Subject: Electric actuator for filling machines

Hello,

We sell drive components by catalogue to builders of filling and packing machines, who want to replace air and hydraulic cylinders. We need an electric linear rod actuator with its servo motor built in, 400 a year.

Stroke is 152.4 mm. Thrust is 4.7 kN continuous and 11.1 kN peak, both ways, at up to 292 mm/s. The heaviest guided load to be lifted is 479 kg. It should travel 800 km at continuous thrust, with regreasing but no dismantling. It must know its position at power-up, and a slow overrun in setting-up must not jam it. The host machine guides the rod, keeps it from turning and has its own holding brake.

With the rod in, it may be 520 mm long, clevis included. The body must stay within 95 mm square, and the connector within 90 mm of the rod's axis. One fitter lifts it into place, so 12 kg at most.

These faces are fixed by existing machines:
- Front: 60 h8 pilot, 1.5 mm high, and four M8 threads on 69 by 36 mm. A removable plate, 150 by 87 mm, takes four M12 bolts on 126 by 63 mm.
- Rear: 50 h8 pilot, 1.5 mm high, and four M8 threads on a 92 mm circle.
- Rod: M16 x 1.5, with a clevis for a 16 mm eye and pin.
- Supply: 460 V servo drive in the cabinet, through one M23 plug.

The room reaches 40 °C. Machines are hosed down daily: IP67 at rest, and some rods move in the wet. White, please, so that dirt shows.

We are a machining shop with a small assembly bench. Tooling may cost 5,000 euros in all. We aim at a build cost of 2,500 euros.

Regards

The designer's answer:

**Where the stroke can hide**

The worst load is 11.1 kN in either direction along the rod. The host guides the rod and stops it turning, so I design for no side load and put no anti-rotation guide inside. That saves a part and length.

Length decides the layout. A motor in line behind the screw adds its stack and end turns, 114.3 + 2 × 18 = 150 mm, to an actuator that already needs 471 mm. That makes 621 mm against 520. A motor alongside with a belt puts two 83.6 mm frames next to each other, 167 mm against 95. So the motor goes round the screw: a hollow rotor, with the nut and rod drawing back inside it.

**Screw and motor**

800 km at 5 mm lead is 160 million turns. At 4.7 kN the screw needs a dynamic rating of 4.7 × 160^(1/3) = 25.5 kN. A 16 mm ball screw offers about 10 kN, which gives some 10 million turns. A ball screw large enough has a nut too big for the rotor. I take a planetary roller screw, 15 by 5, with a 35 mm nut, and make 25.5 kN a purchase condition. It is a costly part, so I save elsewhere.

At an efficiency of 0.85, the torque for 4.7 kN is 4,700 × 0.005 / (2π × 0.85) = 4.4 Nm. Peak thrust needs 10.4 Nm. A 10 mm lead would double both, and the stack with them. The speed is 3,500 / 60 × 5 = 291.7 mm/s. Lifting 479 kg takes slightly more than 4.7 kN, so I buy a frameless eight-pole stator for 4.5 Nm rated and 10.4 Nm peak, 76 mm outside and 54.5 mm in the bore.

The rotor is drawn S355 tube, 51 by 41 mm, with eight milled pockets for magnets. A glass-fibre sleeve brings it to 53.45 mm, so the running gap is 0.52 mm. The nut housing is 40 mm across and clears the bore by 0.5 mm a side. The tube wall has no holes, so the screw's grease stays inside.

**The path of the thrust**

Pin, clevis, rod end, thrust tube, nut housing, nut, screw, hub, bearings, block, housing, head, plate: all see 11.1 kN.

- The 16 mm pin in double shear bears 11,100 / (2 × 200) = 28 MPa.
- The rod end's neck behind its M16 stud is 13.7 mm across: 11,100 / 147 = 75 MPa. Its relief is fully rounded.
- The nut housing is thinnest at the relief of its cap thread, 40 outside and 37.2 inside: 11,100 / 170 = 65 MPa. Tightening its M25 spigot to 70 Nm gives more: 70 / (0.17 × 0.025) = 16.5 kN on 178 mm², or 93 MPa.
- The screw's M10 x 1 end holds it in the hub when the rod pulls. Its nut gets 30 Nm, about 30 / (0.17 × 0.01) = 17.6 kN, so tightening and not thrust sets the stress: 17,600 / 64.5 = 273 MPa.
- The bearings' clamping ring takes the pull on six M4 screws: 11,100 / (6 × 8.78) = 211 MPa. They must be class 8.8 (640 MPa) or better.

Rod end and thrust tube are stainless 316 (yield about 205 MPa) because they meet water. Nut housing and hub are 42CrMo4 (about 650 MPa). The rod is drawn tube, threaded and ground, which is cheaper than boring bar.

The screw's taper sits in a cup-shaped hub that also carries the rotor. Two 7205 angular contact bearings behind the rotor take the thrust. One works in each direction: with a rating near 15.6 kN and an equivalent load of 0.57 × 4.7 = 2.7 kN, life is about 200 million turns, or 1,000 km. The locknut, at 60 Nm, clamps with about 60 / (0.17 × 0.025) = 14 kN, above peak thrust. A thin 6809 bearing on a wave spring carries the rotor's front end and floats as the parts warm.

The rear stop needs care, because a rubber pad on the non-turning nut meets a turning hub. At peak thrust, friction of 0.5 at a mean radius of 13.75 mm would give 76 Nm, far beyond the motor. So the pad lands on the free race of a needle thrust bearing. At the front, the nut housing meets a pad in the head, and neither turns. Both stops lie 1.5 mm beyond the stroke.

**Body, water and heat**

The body is five square sections on spigots. A steel motor housing would weigh 4.0 kg where aluminium weighs 1.4, and would take the actuator to about 12.6 kg. Die casting is ruled out by the tooling money. Milling the housing from solid starts with 4.1 kg of bar to leave 1.4. An extrusion needs one simple die and brings the bore with it. Both its seats are bored in one chucking, which puts the rotor's two bearing ends in line. The other sections are short and are milled from 6061 bar.

The stator is shrunk in with 0.1 mm. Aluminium outgrows steel by about 0.056 mm on 76 mm when the body reaches 85 °C, and the js6 and JS7 tolerances can take 0.025 mm more. That leaves 0.019 mm, so it stays tight. Metal that hot burns a hand, so the motor housing carries a hot-surface warning sign on each side, and the manual must tell the machine builder to guard the body where hands can reach.

FKM O-rings seal the four body joints, and a double-lip wiper seals the rod. The rod displaces 713 mm² × 152.4 mm = 109 cm³ a stroke. A slot in the head lets this air past the front bearing, and an M10 x 1 port takes a breather hose or purge air where the rod moves in the wet. The rod bush is filled PTFE. It runs dry and comes out from the front with the wiper.

Grease enters at a nipple on the rod end, runs between the thrust tube and an inner tube, and leaves at the nut. It is done at mid-stroke, where the nipple is clear of the front plate.

**One plug, and leads past a spinning rotor**

A multi-turn absolute encoder on the screw's tail gives position at power-up. Its data shares the M23 connector with the motor phases. The connector is angled, so its plug lies along the body.

The winding's leads leave at the rear, past an insulating guard, and go through four sleeved holes in the bearing block. Between the bearing seat and the rear seal groove there is only 4.8 mm for a 4.5 mm hole, so the holes lean by 5.5 degrees. Behind the block a shroud covers the turning shaft. No cable moves with the rod.

**Getting it together on a bench**

1. Shrink the stator into the heated housing. Push its leads through the block as that goes on, while no magnet is near.
2. Lead in the rotor from the front on a mandrel, so the magnets cannot pull it against the stator. Tighten the locknut.
3. Assemble nut and rod on the screw, seat the taper and draw it home from the rear.
4. Fit the front bearing, head, wiper and ring.
5. Fit the encoder, its housing and the rear cap, then plate and clevis. Stick a warning sign on each side.

The motor leads have a service loop, so the encoder housing draws back 50 mm and unplugs.

**Against the brief**

- Stroke: met, 152.4 mm.
- Thrust: 4.7 and 11.1 kN both ways are not yet shown. The stator's peak gives 10.4 × 2π × 0.85 / 0.005 = 11,109 N, which leaves 9 N for the wiper's drag, so its peak torque must rise: 10.5 Nm would leave 115 N.
- Speed: 291.7 mm/s, met to the nearest millimetre.
- 479 kg: unproven as a continuous load. With 1.5 kg of rod it needs 480.5 × 9.81 = 4,714 N, plus wiper drag. A stator of 4.4 Nm would give 4,700 N and just miss it. At 4.5 Nm rated it gives 4.5 × 2π × 0.85 / 0.005 = 4,807 N, for about 5% more heat in the winding. That is only 93 N to spare, so the wiper's drag and the efficiency of 0.85 must be measured before stators are ordered. An efficiency under 0.834 calls for a stronger one even without drag, and drag raises that limit.
- 800 km: bearings about 1,000 km; the screw is to be confirmed, the whole to be tested.
- Regreasing without dismantling: met.
- Position at power-up and single M23 plug: met.
- Slow overrun: to be tested. The pads are not for a crash at full speed, so the drive must hold travel limits.
- Length: met, 471.3 mm over the rear pilot and clevis.
- Body: met, 83.6 mm square. Connector: met, 83.3 of 90 mm from the axis at its top corner, with the outlet turned along the body.
- Mass: met, about 10 kg of the 12 allowed.
- Front, rear and rod interfaces: met, with pilots of 59.97 and 49.97 mm for h8 and the threads as asked. Plate: its 12.3 mm holes leave M12 bolts 0.15 mm a side and must open to 13 mm, the fine size of ISO 273.
- IP67 at rest: to be tested. A rod moving in the wet needs the breather or purge fitted.
- 40 °C room at rated current: to be tested.
- White finish: met on body, plate and connector.
- Build cost and tooling: not costed. Quotes for 400 a year must be set against 2,500 and 5,000 euros before release. The extruded housing, drawn tubes, die-cut pads and standard bearings serve them.

Some weak spots remain. A load can drive the unpowered rod back, so the host's brake is essential. The rod takes no real side load. In the rear cap only 1.3 mm stands between each bolt notch and the mounting thread beside it. A sample bolted up and pulled at 11.1 kN must prove that wall, or the notches have to shrink. The hidden screws of the bearing block lie outside the O-rings, where creeping water could reach them. They carry the thrust, 11,100 / (4 × 36.6) = 76 MPa at its peak, and rust in plain steel could let a load fall, so all four are stainless 316 like the outer bolts.

design.py (build123d, millimetres) builds the pieces and their assembly, and ends with product, the parts list, where each made piece names the folder of its shop programs. Its other words: bodies: what moves as one, the first standing still; joins: how the copies of a body hold; joints: a tree, each at 0 in the pose drawn; flexible: thin and springy; stops: copies that meet at the end of a range; couples: gears, screws, belts and cables; cables: drawn only; order: each copy with the way it comes from, and how far; show: about six seconds of the product at work; stands: false if it is held, hung or bolted down; mounted: what a wall, door or bench holds; part_of: the larger machine; yearly: how many are made in a year; spec: the ratings, loads, sizes and flows of such a product; turn: leaves its place by turning; drives: what moves each axis; tools: tool points with their payload; unit: two parts of one bought reducer or screw; tolerances: datums, sizes and fits that matter, by piece. Part 1 of 3:

FILE: design.py
"""Electric rod actuator, 83.6 mm frame: a hollow-rotor servo motor built round a planetary roller screw."""

import math

from build123d import *


# Pieces on the centre line are built along their own z, which points toward the clevis; their y is up.
# An outline lists (diameter, z, chamfer) from rear to front. A groove is (floor diameter, z, width).

# ---- Travel and pose
STROKE, LEAD = 152.4, 5
OVERTRAVEL = 1.5  # free run beyond each end of the stroke before a bumper is met
EXTENDED = 14
CLEVIS_TURN, ROD_END_TURN = 15, -75

# ---- Body: five square sections on spigots
FRAME, SLIM, CORNER_R, EDGE = 83.6, 82.6, 7, 0.4
CAP_L, CASE_L, BLOCK_L, HOUSING_L, HEAD_L = 17, 35.4, 50.8, 226.1, 29.2
CASE_X = CAP_L
BLOCK_X = CASE_X + CASE_L
HOUSING_X = BLOCK_X + BLOCK_L
HEAD_X = HOUSING_X + HOUSING_L
FACE_X = HEAD_X + HEAD_L
BOLT_AT = 32.5  # the corner holes lie on a circle of 92
REAR_BOLT_OUT, REAR_BOLT_ALONG, NOTCH_LEAN = 33.2, 18, 10  # leaves a wall between a notch and the mounting thread beside it
CORNERS = [(BOLT_AT, BOLT_AT), (-BOLT_AT, BOLT_AT), (-BOLT_AT, -BOLT_AT), (BOLT_AT, -BOLT_AT)]
PINWHEEL = [(REAR_BOLT_OUT, REAR_BOLT_ALONG), (-REAR_BOLT_ALONG, REAR_BOLT_OUT), (-REAR_BOLT_OUT, -REAR_BOLT_ALONG), (REAR_BOLT_ALONG, -REAR_BOLT_OUT)]
NOTCH_W, NOTCH_DEPTH = 18.2, 10.2
M8_CLEAR, M8_HEAD_BORE, M8_HEAD_DEPTH, M8_WASHER_T = 8.5, 14, 8.2, 1.6
DOWEL_D, DOWEL_L, DOWEL_DEPTH, DOWEL_AT = 3, 10, 5.5, (36.5, -21.5)  # one dowel clocks each joint of the body
DOWEL_SLIP_D = DOWEL_D + 0.1  # the motor housing's dowels slip into block and head, which their spigots centre
PILOT_H, REAR_PILOT_D, FRONT_PILOT_D, PILOT_PLAY = 1.5, 50, 60, 0.03
LEAD_IN, SPIGOT_PLAY = 0.6, 0.06
STATOR_D, STATOR_SPIGOT_L = 76, 9
CASE_BORE, CASE_SPIGOT_L = 64, 5.5
BIG_SEAL, BIG_GROOVE_D, BIG_GROOVE_W, BIG_GROOVE_AT = (72, 2), 72.8, 2.7, 3  # O-ring 72 x 2
SMALL_SEAL, SMALL_GROOVE_D, SMALL_GROOVE_W, SMALL_GROOVE_AT = (61, 1.5), 61.6, 2, 1.6  # O-ring 61 x 1.5
PORT_X, PORT_Y, PORT_THREAD, PORT_THREAD_L, PORT_DEPTH, PORT_PLUG_L = 295, -25, 10, 9, 20, 8  # port for a breather hose or purge air, M10 x 1, plugged as shipped
SIGN_SIDE, SIGN_BORDER, SIGN_T, SIGN_X = 50, 2.5, 0.2, HOUSING_X + HOUSING_L / 2  # hot-surface sign on each side; its two layers stay within the frame

# ---- Rear cap and encoder housing
CAP_POCKET_D, CAP_FLOOR = 52, 6
SOCKET_X, SOCKET_Y, SOCKET_PITCH = 30.4, 16.8, 19.8  # flange of an M23 receptacle
SOCKET_HOLE_D, SOCKET_HOLE_DEPTH, SOCKET_THREAD_L = 15, 22, 6
SOCKET_SCREWS = [(i * SOCKET_PITCH / 2, j * SOCKET_PITCH / 2) for i, j in ((1, 1), (-1, 1), (-1, -1), (1, -1))]

# ---- Thrust bearings, their block and retainer
THRUST_BORE, THRUST_D, THRUST_W, THRUST_SHOULDER_D = 25, 52, 15, 46  # 7205 angular contact pair
BEARING_X = 68
RETAINER_X = BEARING_X + 2 * THRUST_W
CLAMP_GAP = 0.5  # the outer rings stand proud of their seat, so the retainer clamps them at any tolerance
RECESS_X = RETAINER_X - CLAMP_GAP
RECESS_D, RETAINER_T, RETAINER_CIRCLE_R, RETAINER_THREAD_L, M4_CLEAR = 69, 10, 30.5, 11, 4.5
RETAINER_ANGLES = (0, 55, 125, 180, 240, 300)  # uneven, so the retainer fits one way only
RETAINER_SCREWS = [(RETAINER_CIRCLE_R * math.cos(math.radians(a)), RETAINER_CIRCLE_R * math.sin(math.radians(a))) for a in RETAINER_ANGLES]
WIRE_HOLE_D, WIRE_HOLE_R, WIRE_PITCH, WIRE_LEAN = 4.5, 27.2, 5.5, 5.5  # four straight holes that lean over the bearings and under the rear seal
WIRE_HOLES = [(k * WIRE_PITCH, math.sqrt(WIRE_HOLE_R ** 2 - (k * WIRE_PITCH) ** 2)) for k in (-1.5, -0.5, 0.5, 1.5)]  # on the block's rear face
BLOCK_BACK_X = BLOCK_X - CASE_SPIGOT_L
WIRE_HOLE_L = (RECESS_X - BLOCK_BACK_X) / math.cos(math.radians(WIRE_LEAN))
SLEEVE_BORE, SLEEVE_D, SLEEVE_PROUD = 3.5, 4.6, 1  # lines each wire hole and covers both its edges
LEAD_NOTCH_W, LEAD_NOTCH_FLOOR, LEAD_NOTCH_R = 25, 28, 4.5  # in the retainer
TETHER_R, EARTH_ANGLES, BLOCK_M3_L, BLOCK_M8_L = 27, (160, 340), 8, 19
TETHER_POSTS = [(TETHER_R, 0), (-TETHER_R, 0)]
BLOCK_M3 = TETHER_POSTS + [(TETHER_R * math.cos(math.radians(a)), TETHER_R * math.sin(math.radians(a))) for a in EARTH_ANGLES]
PEG_D, PEG_L, PEG_GRIP, PEGS = 2.5, 4, 0.1, [(-1, -27), (7, -27)]  # hold the motor socket in reamed holes
BLOCK_HEAD_DEPTH = 9
GUARD_D, GUARD_BORE, GUARD_L, GUARD_SEAT = 53, 50, 16, 2  # sleeve that keeps the leads off the rotor
RETAINER_OUT = [(RECESS_D - 0.2, 0, 0.5), (RECESS_D - 0.2, RETAINER_T, 0.5)]
RETAINER_IN = [(THRUST_SHOULDER_D, 0, 0.3), (THRUST_SHOULDER_D, RETAINER_T - GUARD_SEAT), (GUARD_D, RETAINER_T - GUARD_SEAT), (GUARD_D, RETAINER_T, 0.3)]
GUARD_OUT = [(GUARD_D - 0.1, 0, 0.4), (GUARD_D - 0.1, GUARD_L, 0.4)]
GUARD_IN = [(GUARD_BORE, 0), (GUARD_BORE, GUARD_L)]
SHROUD_SEAT_D, SHROUD_SEAT_L, SHROUD_D, SHROUD_BORE, SHROUD_L = 48, 3, 36, 33, 12.5  # shuts all that turns behind the bearings off from the leads
SHROUD_OUT = [(SHROUD_SEAT_D - 0.1, 0, 0.4), (SHROUD_SEAT_D - 0.1, SHROUD_SEAT_L), (SHROUD_D, SHROUD_SEAT_L), (SHROUD_D, SHROUD_L, 0.3)]
SHROUD_IN = [(SHROUD_BORE, 0), (SHROUD_BORE, SHROUD_L)]

# ---- Motor: eight poles, twelve skewed slots, three stacks
STACK_X, STACK_L, STACKS, POLES, SLOTS, SKEW = 136, 38.1, 3, 8, 12, 15
CORE_L, CORE_BORE, END_TURN_L, POTTING_D, POTTING_BORE = STACKS * STACK_L, 54.5, 18, 73, 56  # the potting clears the bore as extruded
STATOR_GRIP = 0.1  # the core is ground to js6 and shrunk into the housing at 150 C; it stays tight with the body at 85 C
SLOT_ROOT_R, SLOT_FLOOR_R = 29, 34
EXTRUDED_BORE, HOUSING_THREAD_L = 74.5, 22
STATOR_SEAT_L = STACK_X + CORE_L - HOUSING_X
HEAD_SEAT_Z, SEAT_RAMP_L = HOUSING_L - STATOR_SPIGOT_L - 1, 2  # the head's seat starts on a ramp, and is bored from the rear in line with the stator's
HOUSING_IN = [(STATOR_D, 0, LEAD_IN), (STATOR_D, STATOR_SEAT_L), (EXTRUDED_BORE, STATOR_SEAT_L), (EXTRUDED_BORE, HEAD_SEAT_Z - SEAT_RAMP_L),
              (STATOR_D, HEAD_SEAT_Z), (STATOR_D, HOUSING_L, LEAD_IN)]
MAGNET_W, MAGNET_FLOOR, MAGNET_D, MAGNET_POCKET_R = 14, 23.5, 53, 4.5  # the 4 mm of steel under a magnet's edge carry 1.7 T
BAND_T = 0.2  # glass-fibre sleeve over the magnets
MAGNET_POCKET_W, MAGNET_POCKET_L = MAGNET_W + 0.2, CORE_L + 2 * MAGNET_POCKET_R
ROTOR_X, ROTOR_D, ROTOR_BORE, ROTOR_SEAT_D, ROTOR_SEAT_L = 116, 51, 41, 45, 12
NOSE_BORE, NOSE_D, NOSE_W, WAVE_H = 45, 58, 7, 2  # 6809 bearing at the rotor's front end
NOSE_X = HEAD_X - WAVE_H - NOSE_W
ROTOR_L = NOSE_X + NOSE_W + 0.5 - ROTOR_X
ROTOR_TAIL_D, ROTOR_TAIL_L, ROTOR_NECK_D, ROTOR_NECK_Z = 49, 9, 48, 146  # the wall has no holes, so grease stays inside; it is balanced on the lands beside the magnets
ROTOR_FLATS, ROTOR_FLATS_L = 46, 12  # open toward the front: a tubular key slides on inside the housing and holds the rotor while the taper nut gets its 30 Nm
ROTOR_FLATS_Z = NOSE_X - ROTOR_X - ROTOR_FLATS_L / 2
NOSE_SEAT_D, THRUST_SEAT_D, HUB_SEAT_D = NOSE_BORE + 0.01, THRUST_BORE + 0.01, ROTOR_SEAT_D + 0.08  # ground
ROTOR_OUT = [(ROTOR_TAIL_D, 0, 0.5), (ROTOR_TAIL_D, ROTOR_TAIL_L), (ROTOR_D, ROTOR_TAIL_L + 1), (ROTOR_D, ROTOR_NECK_Z - 2), (ROTOR_NECK_D, ROTOR_NECK_Z),
             (ROTOR_NECK_D, NOSE_X - ROTOR_X), (NOSE_SEAT_D, NOSE_X - ROTOR_X), (NOSE_SEAT_D, ROTOR_L, 0.5)]
ROTOR_IN = [(ROTOR_SEAT_D, 0, 0.5), (ROTOR_SEAT_D, ROTOR_SEAT_L), (ROTOR_BORE, ROTOR_SEAT_L), (ROTOR_BORE, ROTOR_L, 0.5)]

# ---- Rod, from the front bumper backward; places are those of the retracted rod
ROD_D, ROD_BORE, ROD_THREAD, ROD_PITCH, ROD_THREAD_L = 30.13, 23, 25, 1.5, 14  # seven turns engage and bear 20 MPa in shear at peak thrust
RELIEF_D, RELIEF_W = 22.7, 3  # behind each male M25 x 1.5 thread
BUMPER_D, BUMPER_BORE, BUMPER_T = 40, 31.5, 4  # nitrile of 90 Shore A, sunk in the head clear of the rotor
NUT_BUMPER_D, NUT_BUMPER_BORE, NUT_BUMPER_T, BUMPER_SEAT = 33, 22, 5, 1  # the same, on the nut cap; each is bonded in a shallow seat
SHOULDER_X, ROD_END_L = FACE_X + 17.3, 12.7
TUBE_X = HEAD_X - OVERTRAVEL - STROKE
TUBE_L = SHOULDER_X - ROD_END_L - TUBE_X
NUT_D, NUT_L, KEY_W, KEY_L = 35, 44.9, 4, 14  # the roller nut and its DIN 6885 key
POT_D, POT_WALL, NUT_CAP_L, CAP_THREAD, CAP_PITCH, CAP_THREAD_L = 40, 8, 9, 37, 1, 7  # nut housing, of bar as sold at 30 HRC
POT_FLATS, POT_FLATS_L = 36, 5  # both rod threads are drawn to 70 Nm at once, between these flats and the rod end's
POT_L = NUT_CAP_L + NUT_L + POT_WALL
POT_X = TUBE_X - POT_L
NUT_X = POT_X + NUT_CAP_L
KEY_Z, KEY_FLOOR, KEY_WINDOW_W = NUT_CAP_L + NUT_L / 2, 15.3, KEY_W + 0.03  # the key is bonded in its window
LINER_D, LINER_BORE, LINER_SEAT, LINER_END_D = 19, 17, 3, 18.7  # inner grease tube, reamed; it seats in the tip of the nut housing's spigot
GREASE_HOLE_D, GREASE_HOLE_Z, ROD_END_NECK_L, ROD_END_SPIGOT_L = 2.5, 7, 4, 7
LINER_Z = ROD_THREAD_L - LINER_SEAT  # in the thrust tube
LINER_L = TUBE_L - LINER_Z - ROD_THREAD_L - ROD_END_NECK_L - 0.2
POT_OUT = [(POT_D, 0, 0.4), (POT_D, POT_L, 0.4), (ROD_THREAD, POT_L), (ROD_THREAD, POT_L + ROD_THREAD_L, 1)]
POT_IN = [(CAP_THREAD, 0, 0.2), (CAP_THREAD, NUT_CAP_L), (NUT_D, NUT_CAP_L, 0.4), (NUT_D, POT_L - POT_WALL), (LINER_BORE, POT_L - POT_WALL), (LINER_BORE, POT_L + LINER_Z),
          (LINER_END_D + 0.05, POT_L + LINER_Z), (LINER_END_D + 0.05, POT_L + ROD_THREAD_L, 0.3)]
# The spigot's relief is fully rounded, and leaves a neck of 178 mm2: 62 MPa at peak thrust
POT_RELIEF, POT_INNER_RELIEF = (RELIEF_D, POT_L, RELIEF_W), (CAP_THREAD + 0.2, CAP_THREAD_L, NUT_CAP_L - CAP_THREAD_L)
NUT_CAP_OUT = [(CAP_THREAD, 0, 0.7), (CAP_THREAD, CAP_THREAD_L - 0.5, 0.7), (NUT_D - 0.6, CAP_THREAD_L - 0.5), (NUT_D - 0.6, NUT_CAP_L, 0.3)]
NUT_CAP_IN = [(NUT_BUMPER_D + 0.1, 0, 0.3), (NUT_BUMPER_D + 0.1, BUMPER_SEAT), (LINER_BORE, BUMPER_SEAT), (LINER_BORE, NUT_CAP_L, 0.3)]
SPANNER_HOLE_D, SPANNER_HOLE_R, SPANNER_HOLE_DEPTH = 4, 12.5, 5
TUBE_THREAD_L = ROD_THREAD_L + 4
TUBE_OUT = [(ROD_D, 0, 0.5), (ROD_D, TUBE_L, 0.5)]
TUBE_IN = [(ROD_THREAD, 0, 0.3), (ROD_THREAD, TUBE_THREAD_L), (ROD_BORE, TUBE_THREAD_L), (ROD_BORE, TUBE_L - TUBE_THREAD_L), (ROD_THREAD, TUBE_L - TUBE_THREAD_L), (ROD_THREAD, TUBE_L, 0.3)]
TUBE_RELIEFS = [(ROD_THREAD + 0.3, TUBE_THREAD_L - RELIEF_W, RELIEF_W), (ROD_THREAD + 0.3, TUBE_L - TUBE_THREAD_L, RELIEF_W)]
LINER_OUT = [(LINER_END_D, 0, 0.2), (LINER_END_D, LINER_SEAT + 0.5), (LINER_D, LINER_SEAT + 1), (LINER_D, LINER_L, 0.3)]
LINER_IN = [(LINER_BORE, 0, 0.3), (LINER_BORE, LINER_L, 0.4)]

# ---- Rod end; z = 0 on the face that seats on the thrust tube
ROD_END_D, ROD_END_FLATS, STUD_D, STUD_PITCH, STUD_L = 30, 27, 16, 1.5, 35  # the stud is M16 x 1.5
ROD_END_BACK = -(ROD_THREAD_L + ROD_END_NECK_L + ROD_END_SPIGOT_L)
ROD_END_OUT = [(LINER_BORE - 0.1, ROD_END_BACK, 0.6), (LINER_BORE - 0.1, ROD_END_BACK + ROD_END_SPIGOT_L), (LINER_D, ROD_END_BACK + ROD_END_SPIGOT_L), (LINER_D, -ROD_THREAD_L),
               (ROD_THREAD, -ROD_THREAD_L, 1), (ROD_THREAD, 0), (ROD_END_D, 0, 0.3), (ROD_END_D, ROD_END_L, 1), (STUD_D, ROD_END_L), (STUD_D, ROD_END_L + STUD_L, 1.2)]
ROD_END_SEAL = (14, 1.5)  # O-ring that shuts the inner tube
ROD_END_SEAL_GROOVE, ROD_END_RELIEF, STUD_RELIEF = (14.6, ROD_END_BACK + 2.5, SMALL_GROOVE_W), (RELIEF_D, -RELIEF_W, RELIEF_W), (13.7, ROD_END_L, RELIEF_W)  # the stud's relief is fully rounded
NIPPLE_Z, NIPPLE_SEAT, NIPPLE_THREAD_L, NIPPLE_TOP = 6.2, ROD_END_FLATS / 2, 6.5, 28.3  # DIN 71412 nipple, M6, on one of the four flats
GREASE_BORE, GREASE_BORE_L, PLUG_THREAD_L = 3.3, 33, 6
GREASE_OUTLET_Z = -ROD_THREAD_L - ROD_END_NECK_L / 2

# ---- Hub and roller screw
HUB_X, HUB_CUP_Z, LOCKNUT_T = 58, 41, 7
# The nut's bumper lands on the free race of a needle bearing, so it neither scrubs nor jams the screw: 0.07 Nm of friction for each kN.
STOP_D, STOP_BORE, STOP_W, STOP_SEAT, STOP_GRIP = 36, 18, 4, 2, 0.05
RACE_T, NEEDLE_L, NEEDLES = 1, 5, 24
STOP_X = POT_X + BUMPER_SEAT - NUT_BUMPER_T - OVERTRAVEL - STOP_W
HUB_THREAD_L = BEARING_X - HUB_X  # its relief lies under the rear bearing
HUB_FLOOR_Z, HUB_L = STOP_X - HUB_X, ROTOR_X + ROTOR_SEAT_L - HUB_X
TAPER_D, TAPER_L, JOURNAL_D = 15, 30, 12  # taper 1 : 10
HUB_OUT = [(ROD_THREAD, 0, 1), (ROD_THREAD, HUB_THREAD_L + 1), (THRUST_SEAT_D, HUB_THREAD_L + 2), (THRUST_SEAT_D, RETAINER_X - HUB_X), (32, RETAINER_X - HUB_X), (32, HUB_CUP_Z),
           (ROTOR_SEAT_D - 1, HUB_CUP_Z, 1), (ROTOR_SEAT_D - 1, HUB_L - ROTOR_SEAT_L - 1), (HUB_SEAT_D, HUB_L - ROTOR_SEAT_L), (HUB_SEAT_D, HUB_L, 0.5)]
HUB_IN = [(JOURNAL_D, 0, 0.3), (JOURNAL_D, HUB_FLOOR_Z - TAPER_L), (TAPER_D, HUB_FLOOR_Z), (STOP_D, HUB_FLOOR_Z), (STOP_D, HUB_FLOOR_Z + STOP_SEAT, 0.3),
          (ROTOR_BORE, HUB_FLOOR_Z + STOP_SEAT), (ROTOR_BORE, HUB_L, 0.5)]
HUB_RELIEF = (RELIEF_D, HUB_THREAD_L, RELIEF_W)
HUB_KEY_Z, HUB_KEYWAY_TO, SHAFT_KEY_FLOOR = 11, 7.8, 3.5  # DIN 6885 key 4 x 4
SCREW_D, TAIL_D, TAIL_X, TAIL_THREAD_X, TAIL_FLAT = 15.3, 8, 22, 46.5, 3.5
GUIDE_X, GUIDE_L, TIP_D, TIP_L = 323, 8, 8, 10  # the tip stays clear of the rod end with the rear bumper squeezed
GUIDE_OUT = [(LINER_BORE - 0.1, 0, 0.6), (LINER_BORE - 0.1, GUIDE_L - 0.1, 0.6)]
GUIDE_IN = [(TIP_D, 0, 0.3), (TIP_D, GUIDE_L - 0.1, 0.3)]
GUIDE_VENT_W, GUIDE_VENT_R, GUIDE_VENTS = 3, 8.5, 3  # flutes that let the air pass
ROLLERS, ROLLER_D, ROLLER_L, ROLLER_R, CARRIER_T, GEAR_W = 10, 5, 35.9, 10.2, 2.5, 5
ROLLER_Z, RACE_D, GEAR_D = (NUT_L - ROLLER_L) / 2, 2 * ROLLER_R + ROLLER_D + 0.1, 29
CARRIER_RATIO = 0.375  # turns of the roller carrier for one of the screw

# ---- Front head
# The bush is of polymer-filled PTFE, which runs dry on soft stainless steel; it goes in from the front and is renewed with the wiper.
BUSH_D, BUSH_Z, BUSH_GRIP, LAND_D = 35, 6, 0.08, 31
BUSH_BORE = ROD_D + 0.2  # closes by 0.08 when the bush is pressed in and by 0.05 more when hot
BUMPER_ROOM_D = 46  # the bumper can be squeezed to half before it fills this
AIR_SLOT_W, AIR_SLOT_R, AIR_SLOT_DEPTH = 5, 33, 2  # lets the air that the rod displaces pass the sealed nose bearing
WIPER_D, WIPER_W, WIPER_H, WIPER_SEAT = 38, 5, 8, 4.4  # the ring squeezes the heel by 12%
RING_T, RING_BORE, RING_CIRCLE_R, RING_THREAD_L = 3.5, 35, 25, 8
RING_X = FACE_X + PILOT_H - RING_T
BUSH_L = RING_X - WIPER_SEAT - HEAD_X - BUSH_Z
RING_SCREWS = [(RING_CIRCLE_R * math.cos(math.radians(a)), RING_CIRCLE_R * math.sin(math.radians(a))) for a in (30, 150, 270)]
M3_CLEAR, M3_SINK_D = 3.4, 6.8
MOUNT_Y, MOUNT_Z, MOUNT_THREAD_L, MOUNT_SINK_D = 69, 36, 15.2, 9
MOUNT_HOLES = [(i * MOUNT_Y / 2, j * MOUNT_Z / 2) for i, j in ((1, 1), (-1, 1), (-1, -1), (1, -1))]
BUSH_OUT = [(BUSH_D + BUSH_GRIP, 0, 0.6), (BUSH_D + BUSH_GRIP, BUSH_L, 0.3)]
BUSH_IN = [(BUSH_BORE, 0, 0.5), (BUSH_BORE, BUSH_L, 0.5)]
RING_OUT = [(FRONT_PILOT_D - PILOT_PLAY, 0, 0.3), (FRONT_PILOT_D - PILOT_PLAY, RING_T, 0.4)]
RING_IN = [(RING_BORE, 0, 0.3), (RING_BORE, RING_T, 0.5)]

# ---- Flange
FLANGE_W, FLANGE_H, FLANGE_T, FLANGE_R = 150, 87, 15, 6
FLANGE_HOLE_D, FLANGE_HOLE_Y, FLANGE_HOLE_Z, MIDDLE_HOLE_D, MIDDLE_HOLE_Y = 12.3, 126, 63, 19, 116
FLANGE_HOLES = [(i * FLANGE_HOLE_Y / 2, j * FLANGE_HOLE_Z / 2) for i, j in ((1, 1), (-1, 1), (-1, -1), (1, -1))]
MIDDLE_HOLES = [(MIDDLE_HOLE_Y / 2, 0), (-MIDDLE_HOLE_Y / 2, 0)]
DRAIN_W, DRAIN_DEPTH = 5.5, 3.5
AXIS_Z = FLANGE_H / 2

# ---- Clevis, DIN 71752 G16 x 32, with its folding spring pin along the piece's x
FORK, FORK_L, FORK_GAP, FORK_ROOT, COLLAR_D, COLLAR_L, PIN_D, PIN_Z, FORK_BEVEL = 32, 83, 16.3, 32, 26, 24, 16, 64, 3  # the slot is 16 B13, for an eye 16 wide
JAM_NUT_T, PIN_PROUD, CLIP_T, CLIP_W = 8, 3, 0.8, 17
FORK_CORNER_D = FORK * math.sqrt(2)
CLEVIS_OUT = [(COLLAR_D, 0, 1.2), (COLLAR_D, COLLAR_L), (FORK, COLLAR_L), (FORK_CORNER_D + 1, COLLAR_L + FORK_BEVEL), (FORK_CORNER_D + 1, FORK_L - FORK_BEVEL), (FORK, FORK_L)]
CLEVIS_IN = [(STUD_D, 0, 0.3), (STUD_D, FORK_ROOT)]
JAM_NUT_X = SHOULDER_X + RELIEF_W
CLEVIS_X = JAM_NUT_X + JAM_NUT_T

# ---- Encoder and connector
ENCODER_D, ENCODER_L, SPACER_L, TETHER_T, ENCODER_HUB_D, ENCODER_HUB_L = 44, 26, 10, 0.4, 15, 8
SPACER_X = BLOCK_BACK_X - SPACER_L
ENCODER_X = SPACER_X - TETHER_T  # its front face
ENCODER_SCREW_Z, SET_SCREW_ANGLE, KEY_HOLE_D, BOARD_Z = 4.5, 215, 4, -19.5
KEY_HOLE_Z = BLOCK_BACK_X + SHROUD_SEAT_L - ENCODER_X - ENCODER_SCREW_Z  # on the shroud
PLUG_R, PLUG_L, PLUG_W, PLUG_DEPTH, PLUG_PITCH = 12, 4.6, 3.5, 4, 2  # two keyed sockets in the encoder's rear face
DATA_PLUG, THERMAL_PLUG = dict(poles=3, angle=25), dict(poles=2, angle=108)
MOTOR_SOCKET_AT, MOTOR_SOCKET_W, MOTOR_SOCKET_L, MOTOR_FOOT_T, MOTOR_PITCH = (3, -22.5), 8, 14, 1, 3  # 2 x 2 poles, on the block's rear face
MOTOR_NOSE_W, MOTOR_NOSE_L, MOTOR_GRIP_L = 6.6, 8, 7  # its plug
ENCODER_SCREWS = [(13, 0), (-13, 0)]
LUG_T, LUG_L, EARTH_WASHER_T = 0.8, 8, 0.5
SWITCH_AT = (-14.5, 29)  # the thermal switch on the rear end turns
SOCKET_W, SOCKET_FLANGE_T, SOCKET_BASE_H, ELBOW_D, ELBOW_AXIS, ELBOW_TOP, ELBOW_L, ELBOW_TAIL = 25.8, 3, 10, 25, 25, 39, 23, 11
BARREL_D, BARREL_L, INSERT_D, INSERT_X, INSERT_L = 23, 18, 19, 19, 10  # M23 x 1 nose under the dust cap
DUST_CAP_X, DUST_CAP_L, DUST_CAP_D = 27.5, 28, 26
# Nine-way hybrid insert: earth and three phases above a wall, data pair, screen and two empty ways for a brake below it.
# Each crimp lies in a chamber of its own, and a phase is 6 mm or more from a signal contact.
CHAMBER_L, PIN_L, EARTH_LEADS_BY, SKIRT_T = 7, 9, 1.5, 0.8
EARTH_PIN, *PHASE_PINS = [(6 * math.cos(math.radians(a)), 6 * math.sin(math.radians(a))) for a in (168, 116, 64, 12)]
DATA_PINS, BRAKE_WAYS = [(-1.5, -6.2), (0, -3.9), (1.5, -6.2)], [(-4.3, -4.6), (4.3, -4.6)]


def chamfered(outline, face):
    """The outline's points with its chamfers cut. The end faces run inward (face = -1) or outward (1) from it."""
    row = [(outline[0][0] + face, outline[0][1]), *outline, (outline[-1][0] + face, outline[-1][1])]
    points = []
    for before, (d, z, *chamfer_size), after in zip(row, row[1:], row[2:]):
        for other in (before, after) if chamfer_size else ():
            share = chamfer_size[0] / math.hypot((other[0] - d) / 2, other[1] - z)
            points.append((d + (other[0] - d) * share, z + (other[1] - z) * share))
        if not chamfer_size:
            points.append((d, z))
    return points


def half_section(outside, inside=None):
    """The sketch that a turned piece is revolved from."""
    bore = chamfered(inside, 1) if inside else [(0, outside[0][1]), (0, outside[-1][1])]
    with BuildSketch(Plane.XZ) as sketch:
        Polygon(*[(d / 2, z) for d, z in chamfered(outside, -1) + bore[::-1]], align=None)
    return sketch.sketch


def bore_section(inside):
    """The sketch of a stepped bore."""
    return half_section(chamfered(inside, 1))


def band(bore, d, z, width):
    """The section of a plain ring."""
    return half_section([(d, z), (d, z + width)], [(bore, z), (bore, z + width)])


def outer_groove(d, z, width):
    return band(d, d + 8, z, width)


def inner_groove(d, z, width):
    return band(d - 4, d, z, width)


def round_groove(d, z, width):
    """An outer groove whose floor is a half circle."""
    with BuildSketch(Plane.XZ) as sketch:
        with Locations((d / 2 + width, z + width / 2)):
            SlotOverall(2 * width, width)
    return sketch.sketch


def flats(z, across, count=2):
    """What is milled off a round piece for a spanner."""
    with BuildSketch(level(z)) as sketch:
        with PolarLocations(across / 2 + 2, count, start_angle=90):
            Rectangle(4, across)
    return sketch.sketch


def wire_hole(place):
    """The plane at a wire hole's rear mouth, square to the hole, in the block's coordinates."""
    return Plane((*place, -CASE_SPIGOT_L), x_dir=(1, 0, 0), z_dir=Vector(0, 0, 1).rotate(Axis.X, -WIRE_LEAN))


def square(size):
    with BuildSketch() as sketch:
        RectangleRounded(size, size, CORNER_R)
    return sketch.sketch


def discs(plane, places, d):
    """Circles for a pattern of holes."""
    with BuildSketch(plane) as sketch:
        with Locations(*places):
            Circle(d / 2)
    return sketch.sketch


def level(z):
    return Plane.XY.offset(z)


def dowel_hole(z, d=DOWEL_D):
    return discs(level(z), [DOWEL_AT], d)


def end_edges(part):
    return part.edges().group_by(Axis.Z)[0] + part.edges().group_by(Axis.Z)[-1]


# ---------------------------------------------------------------- Body

def make_rear_cap():
    spigot_d = CASE_BORE - SPIGOT_PLAY
    with BuildPart() as cap:
        extrude(square(SLIM), CAP_L)
        chamfer(end_edges(cap), EDGE)
        revolve(half_section([(REAR_PILOT_D - PILOT_PLAY, -PILOT_H, EDGE), (REAR_PILOT_D - PILOT_PLAY, 0)]), Axis.Z)
        revolve(half_section([(spigot_d, CAP_L), (spigot_d, CAP_L + CASE_SPIGOT_L, EDGE)]), Axis.Z)
        revolve(outer_groove(SMALL_GROOVE_D, CAP_L + SMALL_GROOVE_AT, SMALL_GROOVE_W), Axis.Z, mode=Mode.SUBTRACT)
        revolve(bore_section([(CAP_POCKET_D, CAP_FLOOR), (CAP_POCKET_D, CAP_L + CASE_SPIGOT_L, EDGE)]), Axis.Z, mode=Mode.SUBTRACT)
        with BuildSketch():  # each bolt's notch opens to the nearest side
            with PolarLocations(0, 4):
                with Locations(Pos(*PINWHEEL[0]) * Rot(0, 0, NOTCH_LEAN) * Pos(NOTCH_W / 2, 0)):
                    SlotCenterToCenter(NOTCH_W, NOTCH_W)
        extrude(amount=NOTCH_DEPTH, mode=Mode.SUBTRACT)
        extrude(discs(level(0), PINWHEEL, M8_CLEAR), CAP_L, mode=Mode.SUBTRACT)
        extrude(discs(level(0), CORNERS, 8), CAP_L, mode=Mode.SUBTRACT)  # rear mounting holes, M8
        extrude(dowel_hole(CAP_L), -DOWEL_DEPTH, mode=Mode.SUBTRACT)
    return cap.part


def make_encoder_housing():
    top = Plane((SOCKET_Y, SLIM / 2, SOCKET_X - CASE_X), x_dir=(1, 0, 0), z_dir=(0, -1, 0))
    with BuildPart() as case:
        extrude(square(SLIM), CASE_L)
        chamfer(end_edges(case), EDGE)
        revolve(bore_section([(CASE_BORE, 0, LEAD_IN), (CASE_BORE, CASE_L, LEAD_IN)]), Axis.Z, mode=Mode.SUBTRACT)
        extrude(discs(level(0), PINWHEEL, M8_CLEAR), CASE_L, mode=Mode.SUBTRACT)
        extrude(discs(top, [(0, 0)], SOCKET_HOLE_D), SOCKET_HOLE_DEPTH, mode=Mode.SUBTRACT)
        extrude(discs(top, SOCKET_SCREWS, 3), SOCKET_THREAD_L, mode=Mode.SUBTRACT)
        extrude(dowel_hole(0), DOWEL_DEPTH, mode=Mode.SUBTRACT)
        extrude(dowel_hole(CASE_L), -DOWEL_DEPTH, mode=Mode.SUBTRACT)
    return case.part


def make_bearing_block():
    rear, front = -CASE_SPIGOT_L, BLOCK_L + STATOR_SPIGOT_L
    shoulder, floor = BEARING_X - BLOCK_X, RECESS_X - BLOCK_X
    with BuildPart() as block:
        extrude(square(FRAME), BLOCK_L)
        chamfer(end_edges(block), EDGE)
        revolve(half_section([(CASE_BORE - SPIGOT_PLAY, rear, EDGE), (CASE_BORE - SPIGOT_PLAY, 0)]), Axis.Z)
        revolve(half_section([(STATOR_D - SPIGOT_PLAY, BLOCK_L), (STATOR_D - SPIGOT_PLAY, front, LEAD_IN)]), Axis.Z)
        revolve(outer_groove(SMALL_GROOVE_D, -SMALL_GROOVE_AT - SMALL_GROOVE_W, SMALL_GROOVE_W), Axis.Z, mode=Mode.SUBTRACT)
        revolve(outer_groove(BIG_GROOVE_D, BLOCK_L + BIG_GROOVE_AT, BIG_GROOVE_W), Axis.Z, mode=Mode.SUBTRACT)
        revolve(bore_section([(SHROUD_SEAT_D, rear, EDGE), (SHROUD_SEAT_D, rear + SHROUD_SEAT_L), (THRUST_SHOULDER_D, rear + SHROUD_SEAT_L), (THRUST_SHOULDER_D, shoulder),
                              (THRUST_D, shoulder), (THRUST_D, floor, EDGE), (RECESS_D, floor), (RECESS_D, front, EDGE)]), Axis.Z, mode=Mode.SUBTRACT)
        extrude(discs(level(0), CORNERS, M8_CLEAR), BLOCK_L, mode=Mode.SUBTRACT)
        extrude(discs(level(0), CORNERS, M8_HEAD_BORE), BLOCK_HEAD_DEPTH, mode=Mode.SUBTRACT)
        extrude(discs(level(0), PINWHEEL, 8), BLOCK_M8_L, mode=Mode.SUBTRACT)
        extrude(discs(level(rear), BLOCK_M3, 3), BLOCK_M3_L, mode=Mode.SUBTRACT)
        extrude(discs(level(floor), RETAINER_SCREWS, 4), -RETAINER_THREAD_L, mode=Mode.SUBTRACT)
        extrude(discs(level(rear), PEGS, PEG_D), PEG_L + 0.5, mode=Mode.SUBTRACT)
        for place in WIRE_HOLES:
            extrude(discs(wire_hole(place).offset(-0.5), [(0, 0)], WIRE_HOLE_D), WIRE_HOLE_L + 1, mode=Mode.SUBTRACT)
        extrude(dowel_hole(0), DOWEL_DEPTH, mode=Mode.SUBTRACT)
        extrude(dowel_hole(BLOCK_L, DOWEL_SLIP_D), -DOWEL_DEPTH, mode=Mode.SUBTRACT)
    return block.part


def make_motor_housing():
    top = Plane((PORT_Y, SLIM / 2, PORT_X - HOUSING_X), x_dir=(1, 0, 0), z_dir=(0, -1, 0))
    with BuildPart() as housing:
        extrude(square(SLIM), HOUSING_L)
        revolve(bore_section(HOUSING_IN), Axis.Z, mode=Mode.SUBTRACT)
        extrude(discs(level(0), CORNERS, 8), HOUSING_THREAD_L, mode=Mode.SUBTRACT)
        extrude(discs(level(HOUSING_L), CORNERS, 8), -HOUSING_THREAD_L, mode=Mode.SUBTRACT)
        extrude(dowel_hole(0), DOWEL_DEPTH, mode=Mode.SUBTRACT)
        extrude(dowel_hole(HOUSING_L), -DOWEL_DEPTH, mode=Mode.SUBTRACT)
        extrude(discs(top, [(0, 0)], PORT_THREAD - 1), PORT_DEPTH, mode=Mode.SUBTRACT)
        with Locations(top.location * Rot(180, 0, 0)):
            CounterSinkHole(PORT_THREAD / 2, PORT_THREAD / 2 + LEAD_IN, PORT_THREAD_L, 90)
    return housing.part


def make_front_head():
    rear, ring = -STATOR_SPIGOT_L, RING_X - HEAD_X
    with BuildPart() as head:
        extrude(square(FRAME), HEAD_L)
        chamfer(end_edges(head), EDGE)
        revolve(half_section([(STATOR_D - SPIGOT_PLAY, rear, LEAD_IN), (STATOR_D - SPIGOT_PLAY, 0)]), Axis.Z)
        revolve(outer_groove(BIG_GROOVE_D, -BIG_GROOVE_AT - BIG_GROOVE_W, BIG_GROOVE_W), Axis.Z, mode=Mode.SUBTRACT)
        revolve(bore_section([(NOSE_D, rear, EDGE), (NOSE_D, 0), (BUMPER_ROOM_D, 0, EDGE), (BUMPER_ROOM_D, BUMPER_T - BUMPER_SEAT), (BUMPER_D + 0.1, BUMPER_T - BUMPER_SEAT),
                              (BUMPER_D + 0.1, BUMPER_T), (LAND_D, BUMPER_T), (LAND_D, BUSH_Z), (BUSH_D, BUSH_Z), (BUSH_D, ring - WIPER_SEAT, EDGE), (WIPER_D, ring - WIPER_SEAT),
                              (WIPER_D, ring, EDGE), (FRONT_PILOT_D, ring), (FRONT_PILOT_D, HEAD_L, EDGE)]), Axis.Z, mode=Mode.SUBTRACT)
        with BuildSketch(level(rear)):  # air slot
            with Locations((0, AIR_SLOT_R / 2)):
                SlotOverall(AIR_SLOT_R, AIR_SLOT_W, rotation=90)
        extrude(amount=STATOR_SPIGOT_L + AIR_SLOT_DEPTH, mode=Mode.SUBTRACT)
        with BuildSketch(level(HEAD_L)):  # corner recesses for the bolt heads
            with PolarLocations(0, 4):
                with Locations((BOLT_AT + NOTCH_W / 2, BOLT_AT + NOTCH_W / 2)):
                    RectangleRounded(2 * NOTCH_W, 2 * NOTCH_W, NOTCH_W / 2)
        extrude(amount=-NOTCH_DEPTH, mode=Mode.SUBTRACT)
        extrude(discs(level(0), CORNERS, M8_CLEAR), HEAD_L, mode=Mode.SUBTRACT)
        with Locations(*[(x, y, HEAD_L) for x, y in MOUNT_HOLES]):
            CounterSinkHole(4, MOUNT_SINK_D / 2, MOUNT_THREAD_L, 90)
        extrude(discs(level(ring), RING_SCREWS, 3), -RING_THREAD_L, mode=Mode.SUBTRACT)
        extrude(dowel_hole(0, DOWEL_SLIP_D), DOWEL_DEPTH, mode=Mode.SUBTRACT)
    return head.part


def make_flange():
    with BuildPart() as flange:
        with BuildSketch():
            RectangleRounded(FLANGE_W, FLANGE_H, FLANGE_R)
        extrude(amount=FLANGE_T)
        chamfer(end_edges(flange), EDGE)
        revolve(bore_section([(FRONT_PILOT_D, 0, EDGE), (FRONT_PILOT_D, FLANGE_T, EDGE)]), Axis.Z, mode=Mode.SUBTRACT)
        extrude(discs(level(0), FLANGE_HOLES, FLANGE_HOLE_D), FLANGE_T, mode=Mode.SUBTRACT)
        extrude(discs(level(0), MIDDLE_HOLES, MIDDLE_HOLE_D), FLANGE_T, mode=Mode.SUBTRACT)
        extrude(discs(level(0), MOUNT_HOLES, M8_CLEAR), FLANGE_T, mode=Mode.SUBTRACT)
        extrude(discs(level(FLANGE_T), MOUNT_HOLES, M8_HEAD_BORE), -M8_HEAD_DEPTH, mode=Mode.SUBTRACT)
        with BuildSketch():  # drain slot across the back
            Rectangle(DRAIN_W, FLANGE_H)
        extrude(amount=DRAIN_DEPTH, mode=Mode.SUBTRACT)
    return flange.part


def make_front_ring():
    with BuildPart() as ring:
        revolve(half_section(RING_OUT, RING_IN), Axis.Z)
        with Locations(*[(x, y, RING_T) for x, y in RING_SCREWS]):
            CounterSinkHole(M3_CLEAR / 2, M3_SINK_D / 2, counter_sink_angle=90)
    return ring.part


def make_rod_bush():
    with BuildPart() as bush:
        revolve(half_section(BUSH_OUT, BUSH_IN), Axis.Z)
    return bush.part


def make_bearing_retainer():
    with BuildPart() as retainer:
        revolve(half_section(RETAINER_OUT, RETAINER_IN), Axis.Z)
        extrude(discs(level(0), RETAINER_SCREWS, M4_CLEAR), RETAINER_T, mode=Mode.SUBTRACT)
        with BuildSketch():  # notch for the leads
            with Locations((0, LEAD_NOTCH_FLOOR)):
                RectangleRounded(LEAD_NOTCH_W, LEAD_NOTCH_W, LEAD_NOTCH_R, align=(Align.CENTER, Align.MIN))
        extrude(amount=RETAINER_T, mode=Mode.SUBTRACT)
    return retainer.part


def make_lead_guard():
    with BuildPart() as guard:
        revolve(half_section(GUARD_OUT, GUARD_IN), Axis.Z)
    return guard.part


def make_shaft_shroud():
    with BuildPart() as shroud:  # z points toward the encoder
        revolve(half_section(SHROUD_OUT, SHROUD_IN), Axis.Z)
        extrude(discs(Plane.YZ, [(0, KEY_HOLE_Z)], KEY_HOLE_D), SHROUD_D, mode=Mode.SUBTRACT)  # for the key of the encoder's set screw
    return shroud.part


# ---------------------------------------------------------------- Rotor

def make_rotor_tube():
    with BuildPart() as tube:
        revolve(half_section(ROTOR_OUT, ROTOR_IN), Axis.Z)
        for pole in range(POLES):
            side = Plane.YZ.rotated((0, 0, pole * 360 / POLES))
            with BuildSketch(side.offset(MAGNET_FLOOR)):
                with Locations((0, STACK_X + CORE_L / 2 - ROTOR_X)):
                    RectangleRounded(MAGNET_POCKET_W, MAGNET_POCKET_L, MAGNET_POCKET_R)
            extrude(amount=ROTOR_D / 2, mode=Mode.SUBTRACT)
        extrude(flats(ROTOR_FLATS_Z - ROTOR_FLATS_L / 2, ROTOR_FLATS), ROTOR_FLATS_L, mode=Mode.SUBTRACT)
    return tube.part


def make_hub():
    with BuildPart() as hub:
        revolve(half_section(HUB_OUT, HUB_IN), Axis.Z)
        revolve(outer_groove(*HUB_RELIEF), Axis.Z, mode=Mode.SUBTRACT)
        with BuildSketch():
            Rectangle(HUB_KEYWAY_TO, KEY_W, align=(Align.MIN, Align.CENTER))
        extrude(amount=HUB_FLOOR_Z, mode=Mode.SUBTRACT)
    return hub.part


def make_tip_guide():
    with BuildPart() as guide:
        revolve(half_section(GUIDE_OUT, GUIDE_IN), Axis.Z)
        with BuildSketch():
            with PolarLocations(GUIDE_VENT_R, GUIDE_VENTS):
                Circle(GUIDE_VENT_W / 2)
        extrude(amount=GUIDE_L, mode=Mode.SUBTRACT)
    return guide.part


def make_bumper():
    with BuildPart() as bumper:
        revolve(band(BUMPER_BORE, BUMPER_D, 0, BUMPER_T), Axis.Z)
    return bumper.part


def make_nut_bumper():
    with BuildPart() as bumper:
        revolve(band(NUT_BUMPER_BORE, NUT_BUMPER_D, 0, NUT_BUMPER_T), Axis.Z)
    return bumper.part


# ---------------------------------------------------------------- Rod

def key_seat(floor, z, width=KEY_W):
    """The outline of a round-ended key on the +x side of a shaft."""
    with BuildSketch(Plane.YZ.offset(floor)) as sketch:
        with Locations((0, z)):
            SlotOverall(KEY_L, width, rotation=90)
    return sketch.sketch


def make_nut_housing():
    with BuildPart() as pot:
        revolve(half_section(POT_OUT, POT_IN), Axis.Z)
        revolve(round_groove(*POT_RELIEF), Axis.Z, mode=Mode.SUBTRACT)
        revolve(inner_groove(*POT_INNER_RELIEF), Axis.Z, mode=Mode.SUBTRACT)
        extrude(key_seat(KEY_FLOOR, KEY_Z, KEY_WINDOW_W), POT_D / 2, mode=Mode.SUBTRACT)
        extrude(flats(POT_L, POT_FLATS), -POT_FLATS_L, mode=Mode.SUBTRACT)
    return pot.part


def make_nut_cap():
    with BuildPart() as cap:
        revolve(half_section(NUT_CAP_OUT, NUT_CAP_IN), Axis.Z)
        extrude(discs(level(0), [(SPANNER_HOLE_R, 0), (-SPANNER_HOLE_R, 0)], SPANNER_HOLE_D), SPANNER_HOLE_DEPTH, mode=Mode.SUBTRACT)
    return cap.part


def make_thrust_tube():
    with BuildPart() as tube:
        revolve(half_section(TUBE_OUT, TUBE_IN), Axis.Z)
        for relief in TUBE_RELIEFS:
            revolve(inner_groove(*relief), Axis.Z, mode=Mode.SUBTRACT)
    return tube.part


def make_inner_tube():
    with BuildPart() as tube:
        revolve(half_section(LINER_OUT, LINER_IN), Axis.Z)
        extrude(discs(Plane.YZ, [(0, GREASE_HOLE_Z)], GREASE_HOLE_D), LINER_D, both=True, mode=Mode.SUBTRACT)  # grease leaves here for the nut; fill it at mid-stroke
    return tube.part


def make_rod_end():
    seat = Plane((0, NIPPLE_SEAT, 0), x_dir=(1, 0, 0), z_dir=(0, -1, 0))
    with BuildPart() as end:
        revolve(half_section(ROD_END_OUT), Axis.Z)
        for groove in (ROD_END_SEAL_GROOVE, ROD_END_RELIEF):
            revolve(outer_groove(*groove), Axis.Z, mode=Mode.SUBTRACT)
        revolve(round_groove(*STUD_RELIEF), Axis.Z, mode=Mode.SUBTRACT)
        extrude(flats(0, ROD_END_FLATS, 4), ROD_END_L, mode=Mode.SUBTRACT)
        extrude(discs(seat, [(0, NIPPLE_Z)], 6), NIPPLE_THREAD_L, mode=Mode.SUBTRACT)
        extrude(discs(seat, [(0, NIPPLE_Z), (0, GREASE_OUTLET_Z)], GREASE_HOLE_D), NIPPLE_SEAT, mode=Mode.SUBTRACT)
        extrude(discs(level(ROD_END_BACK), [(0, 0)], GREASE_BORE), GREASE_BORE_L, mode=Mode.SUBTRACT)
        extrude(discs(level(ROD_END_BACK), [(0, 0)], 4), PLUG_THREAD_L, mode=Mode.SUBTRACT)
    return end.part

def make_clevis():
    with BuildPart() as clevis:
        with BuildSketch():
            Rectangle(FORK, FORK)
        extrude(amount=FORK_L)
        revolve(half_section(CLEVIS_OUT), Axis.Z, mode=Mode.INTERSECT)
        with BuildSketch(level(FORK_ROOT)):
            Rectangle(FORK_GAP, FORK)
        extrude(amount=FORK_L, mode=Mode.SUBTRACT)
        revolve(bore_section(CLEVIS_IN), Axis.Z, mode=Mode.SUBTRACT)
        extrude(discs(Plane.YZ, [(0, PIN_Z)], PIN_D), FORK, both=True, mode=Mode.SUBTRACT)
    return clevis.part


# ---------------------------------------------------------------- Bought: motor

def slot_pattern(inset):
    """The stator's slots, or with an inset the copper that lies in their liners."""
    with BuildSketch() as sketch:
        with PolarLocations(0, SLOTS):
            Polygon((SLOT_ROOT_R + inset, -4 + inset), (SLOT_FLOOR_R - inset, -5.4 + inset), (SLOT_FLOOR_R - inset, 5.4 - inset), (SLOT_ROOT_R + inset, 4 - inset), align=None)
            if not inset:
                with Locations((SLOT_ROOT_R - 1, 0)):
                    Rectangle(3, 2)
    return sketch.sketch


def skewed(face):
    return Solid.extrude_linear_with_rotation(face, (0, 0, 0), (0, 0, CORE_L), SKEW)


def make_stator_core():
    with BuildPart() as core:
        revolve(band(CORE_BORE, STATOR_D + STATOR_GRIP, 0, CORE_L), Axis.Z)
        add([skewed(slot) for slot in slot_pattern(0).faces()], mode=Mode.SUBTRACT)
    return core.part


def end_turns(z, way):
    """The section of the copper at one end of the stack."""
    near, far = sorted((z, z + way * (END_TURN_L - 3)))
    return half_section([(POTTING_D - 3, near, 0.8), (POTTING_D - 3, far, 0.8)], [(POTTING_BORE + 1.6, near), (POTTING_BORE + 1.6, far)])


def make_stator_winding():
    with BuildPart() as winding:
        revolve(end_turns(0, -1), Axis.Z)
        revolve(end_turns(CORE_L, 1), Axis.Z)
        add([skewed(bar) for bar in slot_pattern(0.3).faces()])
    return winding.part


def make_potting():
    with BuildPart() as potting:
        revolve(half_section([(POTTING_D, 0), (POTTING_D, END_TURN_L, 1)], [(POTTING_BORE, 0), (POTTING_BORE, END_TURN_L, 0.4)]), Axis.Z)
        revolve(band(POTTING_BORE + 1.6, POTTING_D - 3, 0, END_TURN_L - 3), Axis.Z, mode=Mode.SUBTRACT)
    return potting.part


def make_thermal_switch():
    with BuildPart() as switch:
        Box(9, 5, 3, align=(Align.CENTER, Align.CENTER, Align.MIN))
        fillet(switch.edges().filter_by(Axis.Z), 1)
    return switch.part


def magnet():
    with BuildPart() as arc:
        with BuildSketch():
            Circle(MAGNET_D / 2)
            with Locations((MAGNET_FLOOR, 0)):
                Rectangle(MAGNET_D, MAGNET_W, align=(Align.MIN, Align.CENTER), mode=Mode.INTERSECT)
        extrude(amount=STACK_L - 0.2)
    return arc.part


def make_north_magnet():
    return magnet()


def make_south_magnet():
    return magnet()


def make_magnet_band():
    with BuildPart() as sleeve:
        revolve(band(MAGNET_D + 0.05, MAGNET_D + 0.05 + 2 * BAND_T, 0, CORE_L), Axis.Z)
    return sleeve.part


# ---------------------------------------------------------------- Bought: roller screw

def make_roller_screw():
    """With its ends machined to order; z is the product's x."""
    floor, tip = HUB_X + HUB_FLOOR_Z, GUIDE_X + GUIDE_L
    with BuildPart() as screw:
        revolve(half_section([(TAIL_D - 0.02, TAIL_X, 0.5), (TAIL_D - 0.02, TAIL_THREAD_X), (10, TAIL_THREAD_X, 0.6), (10, HUB_X + 2), (JOURNAL_D - 0.04, HUB_X + 2, 0.4),
                              (JOURNAL_D - 0.04, floor - TAPER_L), (JOURNAL_D, floor - TAPER_L), (TAPER_D, floor), (TAPER_D - 0.6, floor), (TAPER_D - 0.6, floor + 3),
                              (SCREW_D, floor + 3.5), (SCREW_D, GUIDE_X, 0.6), (TIP_D - 0.04, GUIDE_X), (TIP_D - 0.04, GUIDE_X + TIP_L, 0.4)]), Axis.Z)
        revolve(outer_groove(6, tip, 0.75), Axis.Z, mode=Mode.SUBTRACT)
        extrude(key_seat(SHAFT_KEY_FLOOR, HUB_X + HUB_KEY_Z), JOURNAL_D, mode=Mode.SUBTRACT)
        with BuildSketch(level(TAIL_X)):  # flat for the encoder's set screw
            with PolarLocations(TAIL_FLAT + 1, 1, start_angle=SET_SCREW_ANGLE):
                Rectangle(2, TAIL_D)
        extrude(amount=TAIL_THREAD_X - TAIL_X - 2, mode=Mode.SUBTRACT)
    return screw.part


def make_roller_nut():
    step = ROLLER_Z + GEAR_W
    with BuildPart() as nut:
        revolve(half_section([(NUT_D - 0.03, 0, 0.5), (NUT_D - 0.03, NUT_L, 0.5)],
                             [(GEAR_D, 0), (GEAR_D, step), (RACE_D, step), (RACE_D, NUT_L - step), (GEAR_D, NUT_L - step), (GEAR_D, NUT_L)]), Axis.Z)
        for z in (ROLLER_Z - CARRIER_T - 1.1, NUT_L - ROLLER_Z + CARRIER_T + 0.1):
            revolve(inner_groove(GEAR_D + 1.4, z, 1), Axis.Z, mode=Mode.SUBTRACT)
        extrude(key_seat(KEY_FLOOR, NUT_L / 2), NUT_D, mode=Mode.SUBTRACT)
    return nut.part


def make_roller():
    with BuildPart() as roller:
        revolve(half_section([(2.5, -CARRIER_T), (2.5, 0), (ROLLER_D - 0.4, 0), (ROLLER_D - 0.4, GEAR_W), (ROLLER_D, GEAR_W), (ROLLER_D, ROLLER_L - GEAR_W),
                              (ROLLER_D - 0.4, ROLLER_L - GEAR_W), (ROLLER_D - 0.4, ROLLER_L), (2.5, ROLLER_L), (2.5, ROLLER_L + CARRIER_T)]), Axis.Z)
    return roller.part


def make_ring_gear():
    with BuildPart() as gear:
        revolve(band(RACE_D - 0.3, GEAR_D, 0.1, GEAR_W - 0.1), Axis.Z)
    return gear.part


def make_roller_carrier():
    with BuildPart() as carrier:
        with BuildSketch():
            Circle(GEAR_D / 2 - 0.5)
            Circle(SCREW_D / 2 + 0.3, mode=Mode.SUBTRACT)
            with PolarLocations(ROLLER_R, ROLLERS):
                Circle(1.25, mode=Mode.SUBTRACT)
        extrude(amount=CARRIER_T)
    return carrier.part


def make_carrier_ring():
    with BuildPart() as ring:
        revolve(band(GEAR_D - 2.6, GEAR_D + 1.4, 0, 1), Axis.Z, 335)
    return ring.part


def make_key():
    with BuildPart() as key:
        extrude(key_seat(0, 0), KEY_W)
    return key.part


# ---------------------------------------------------------------- Bought: bearings

THRUST_BEARING = dict(bore=THRUST_BORE, d=THRUST_D, width=THRUST_W, ball=7.9, balls=13, seal_d=47.5, seal_t=1.2)
NOSE_BEARING = dict(bore=NOSE_BORE, d=NOSE_D, width=NOSE_W, ball=4, balls=20, seal_d=55.4, seal_t=0.6)
SEAL_SUNK = 0.3


def bearing_ring(side, bore, d, width, ball, seal_d, seal_t, **_):
    """The inner (side = -1) or outer (1) ring with its raceway; the outer one has a seat for a seal at each end."""
    pitch = (bore + d) / 2
    low, high = sorted((d if side > 0 else bore, pitch + side * 0.6 * ball))
    with BuildPart() as ring:
        revolve(half_section([(high, 0, 0.3), (high, width, 0.3)], [(low, 0, 0.3), (low, width, 0.3)]), Axis.Z)
        with Locations((0, 0, width / 2)):
            Torus(pitch / 2, ball / 2 + 0.03, mode=Mode.SUBTRACT)
        for z in (0, width - SEAL_SUNK - seal_t) if side > 0 else ():
            extrude(discs(level(z), [(0, 0)], seal_d), SEAL_SUNK + seal_t, mode=Mode.SUBTRACT)
    return ring.part


def bearing_balls(bore, d, width, ball, balls, **_):
    """The balls in their cage, which rides on the inner ring's lands."""
    pitch = (bore + d) / 2
    with BuildPart() as cage:
        revolve(band(pitch - 0.6 * ball + 0.08, pitch + 0.3 * ball, 0.16 * width, 0.68 * width), Axis.Z)
        with Locations((0, 0, width / 2)):
            with PolarLocations(pitch / 2, balls, start_angle=180 / balls):
                Sphere(ball / 2, rotation=(0, 90, 0))
    return cage.part


def bearing_seal(bore, d, ball, seal_d, seal_t, **_):
    """Its lip runs on the inner ring's land; z = 0 on the bearing's face."""
    with BuildPart() as seal:
        revolve(band((bore + d) / 2 - 0.6 * ball, seal_d, SEAL_SUNK, seal_t), Axis.Z)
    return seal.part


def make_thrust_inner_ring():
    return bearing_ring(-1, **THRUST_BEARING)


def make_thrust_outer_ring():
    with BuildPart() as ring:  # the shoulder at z = 0 is cut away; the pair stands back to back
        add(bearing_ring(1, **THRUST_BEARING))
        extrude(discs(level(0), [(0, 0)], THRUST_SHOULDER_D), THRUST_W / 2, mode=Mode.SUBTRACT)
    return ring.part


def make_thrust_balls():
    return bearing_balls(**THRUST_BEARING)


def make_thrust_seal():
    return bearing_seal(**THRUST_BEARING)


def make_nose_inner_ring():
    return bearing_ring(-1, **NOSE_BEARING)


def make_nose_outer_ring():
    return bearing_ring(1, **NOSE_BEARING)


def make_nose_balls():
    return bearing_balls(**NOSE_BEARING)


def make_nose_seal():
    return bearing_seal(**NOSE_BEARING)


def make_stop_cup():
    with BuildPart() as cup:  # the lips of cup and race snap over the cage, and keep the three together
        revolve(half_section([(STOP_D + STOP_GRIP, 0, 0.4), (STOP_D + STOP_GRIP, STOP_W - RACE_T - 0.2)],
                             [(STOP_BORE, 0), (STOP_BORE, RACE_T), (STOP_D - 1, RACE_T), (STOP_D - 1, STOP_W - RACE_T - 0.2)]), Axis.Z)
    return cup.part


def make_stop_needles():
    needle_d = STOP_W - 2 * RACE_T
    with BuildPart() as cage:
        revolve(band(STOP_BORE + 1.06, STOP_D - 1.06, RACE_T + 0.3, needle_d - 0.6), Axis.Z)
        with Locations((0, 0, STOP_W / 2)):
            with PolarLocations((STOP_BORE + STOP_D) / 4, NEEDLES):
                Cylinder(needle_d / 2, NEEDLE_L, rotation=(0, 90, 0))
    return cage.part


def make_stop_race():
    with BuildPart() as race:
        revolve(half_section([(STOP_BORE + 1, RACE_T + 0.2), (STOP_BORE + 1, STOP_W - RACE_T), (STOP_D, STOP_W - RACE_T), (STOP_D, STOP_W, 0.3)],
                             [(STOP_BORE, RACE_T + 0.2), (STOP_BORE, STOP_W, 0.3)]), Axis.Z)
    return race.part


def make_wave_spring():
    with BuildPart() as spring:
        revolve(band(NOSE_D - 4, NOSE_D - 0.4, -0.2, WAVE_H + 0.2), Axis.Z)
    return spring.part


def make_bearing_locknut():
    with BuildPart() as nut:  # DIN 981 KM 5
        revolve(half_section([(38, 0, 0.4), (38, LOCKNUT_T - 2), (32, LOCKNUT_T)], [(ROD_THREAD, 0), (ROD_THREAD, LOCKNUT_T)]), Axis.Z)
        with BuildSketch():
            with PolarLocations(19, 4):
                Rectangle(4, 5)
        extrude(amount=LOCKNUT_T, mode=Mode.SUBTRACT)
    return nut.part


# ---------------------------------------------------------------- Bought: encoder; z = 0 on its front face

def plug_outline(plane, poles, more=0):
    """A small plug from above, with the rib that keys it."""
    with BuildSketch(plane) as sketch:
        Rectangle(PLUG_W + 2 * more, poles * PLUG_PITCH + 1 + 2 * more)
        with Locations((-PLUG_W / 2, 0)):
            Rectangle(1.2 + 2 * more, 1 + 2 * more)
    return sketch.sketch
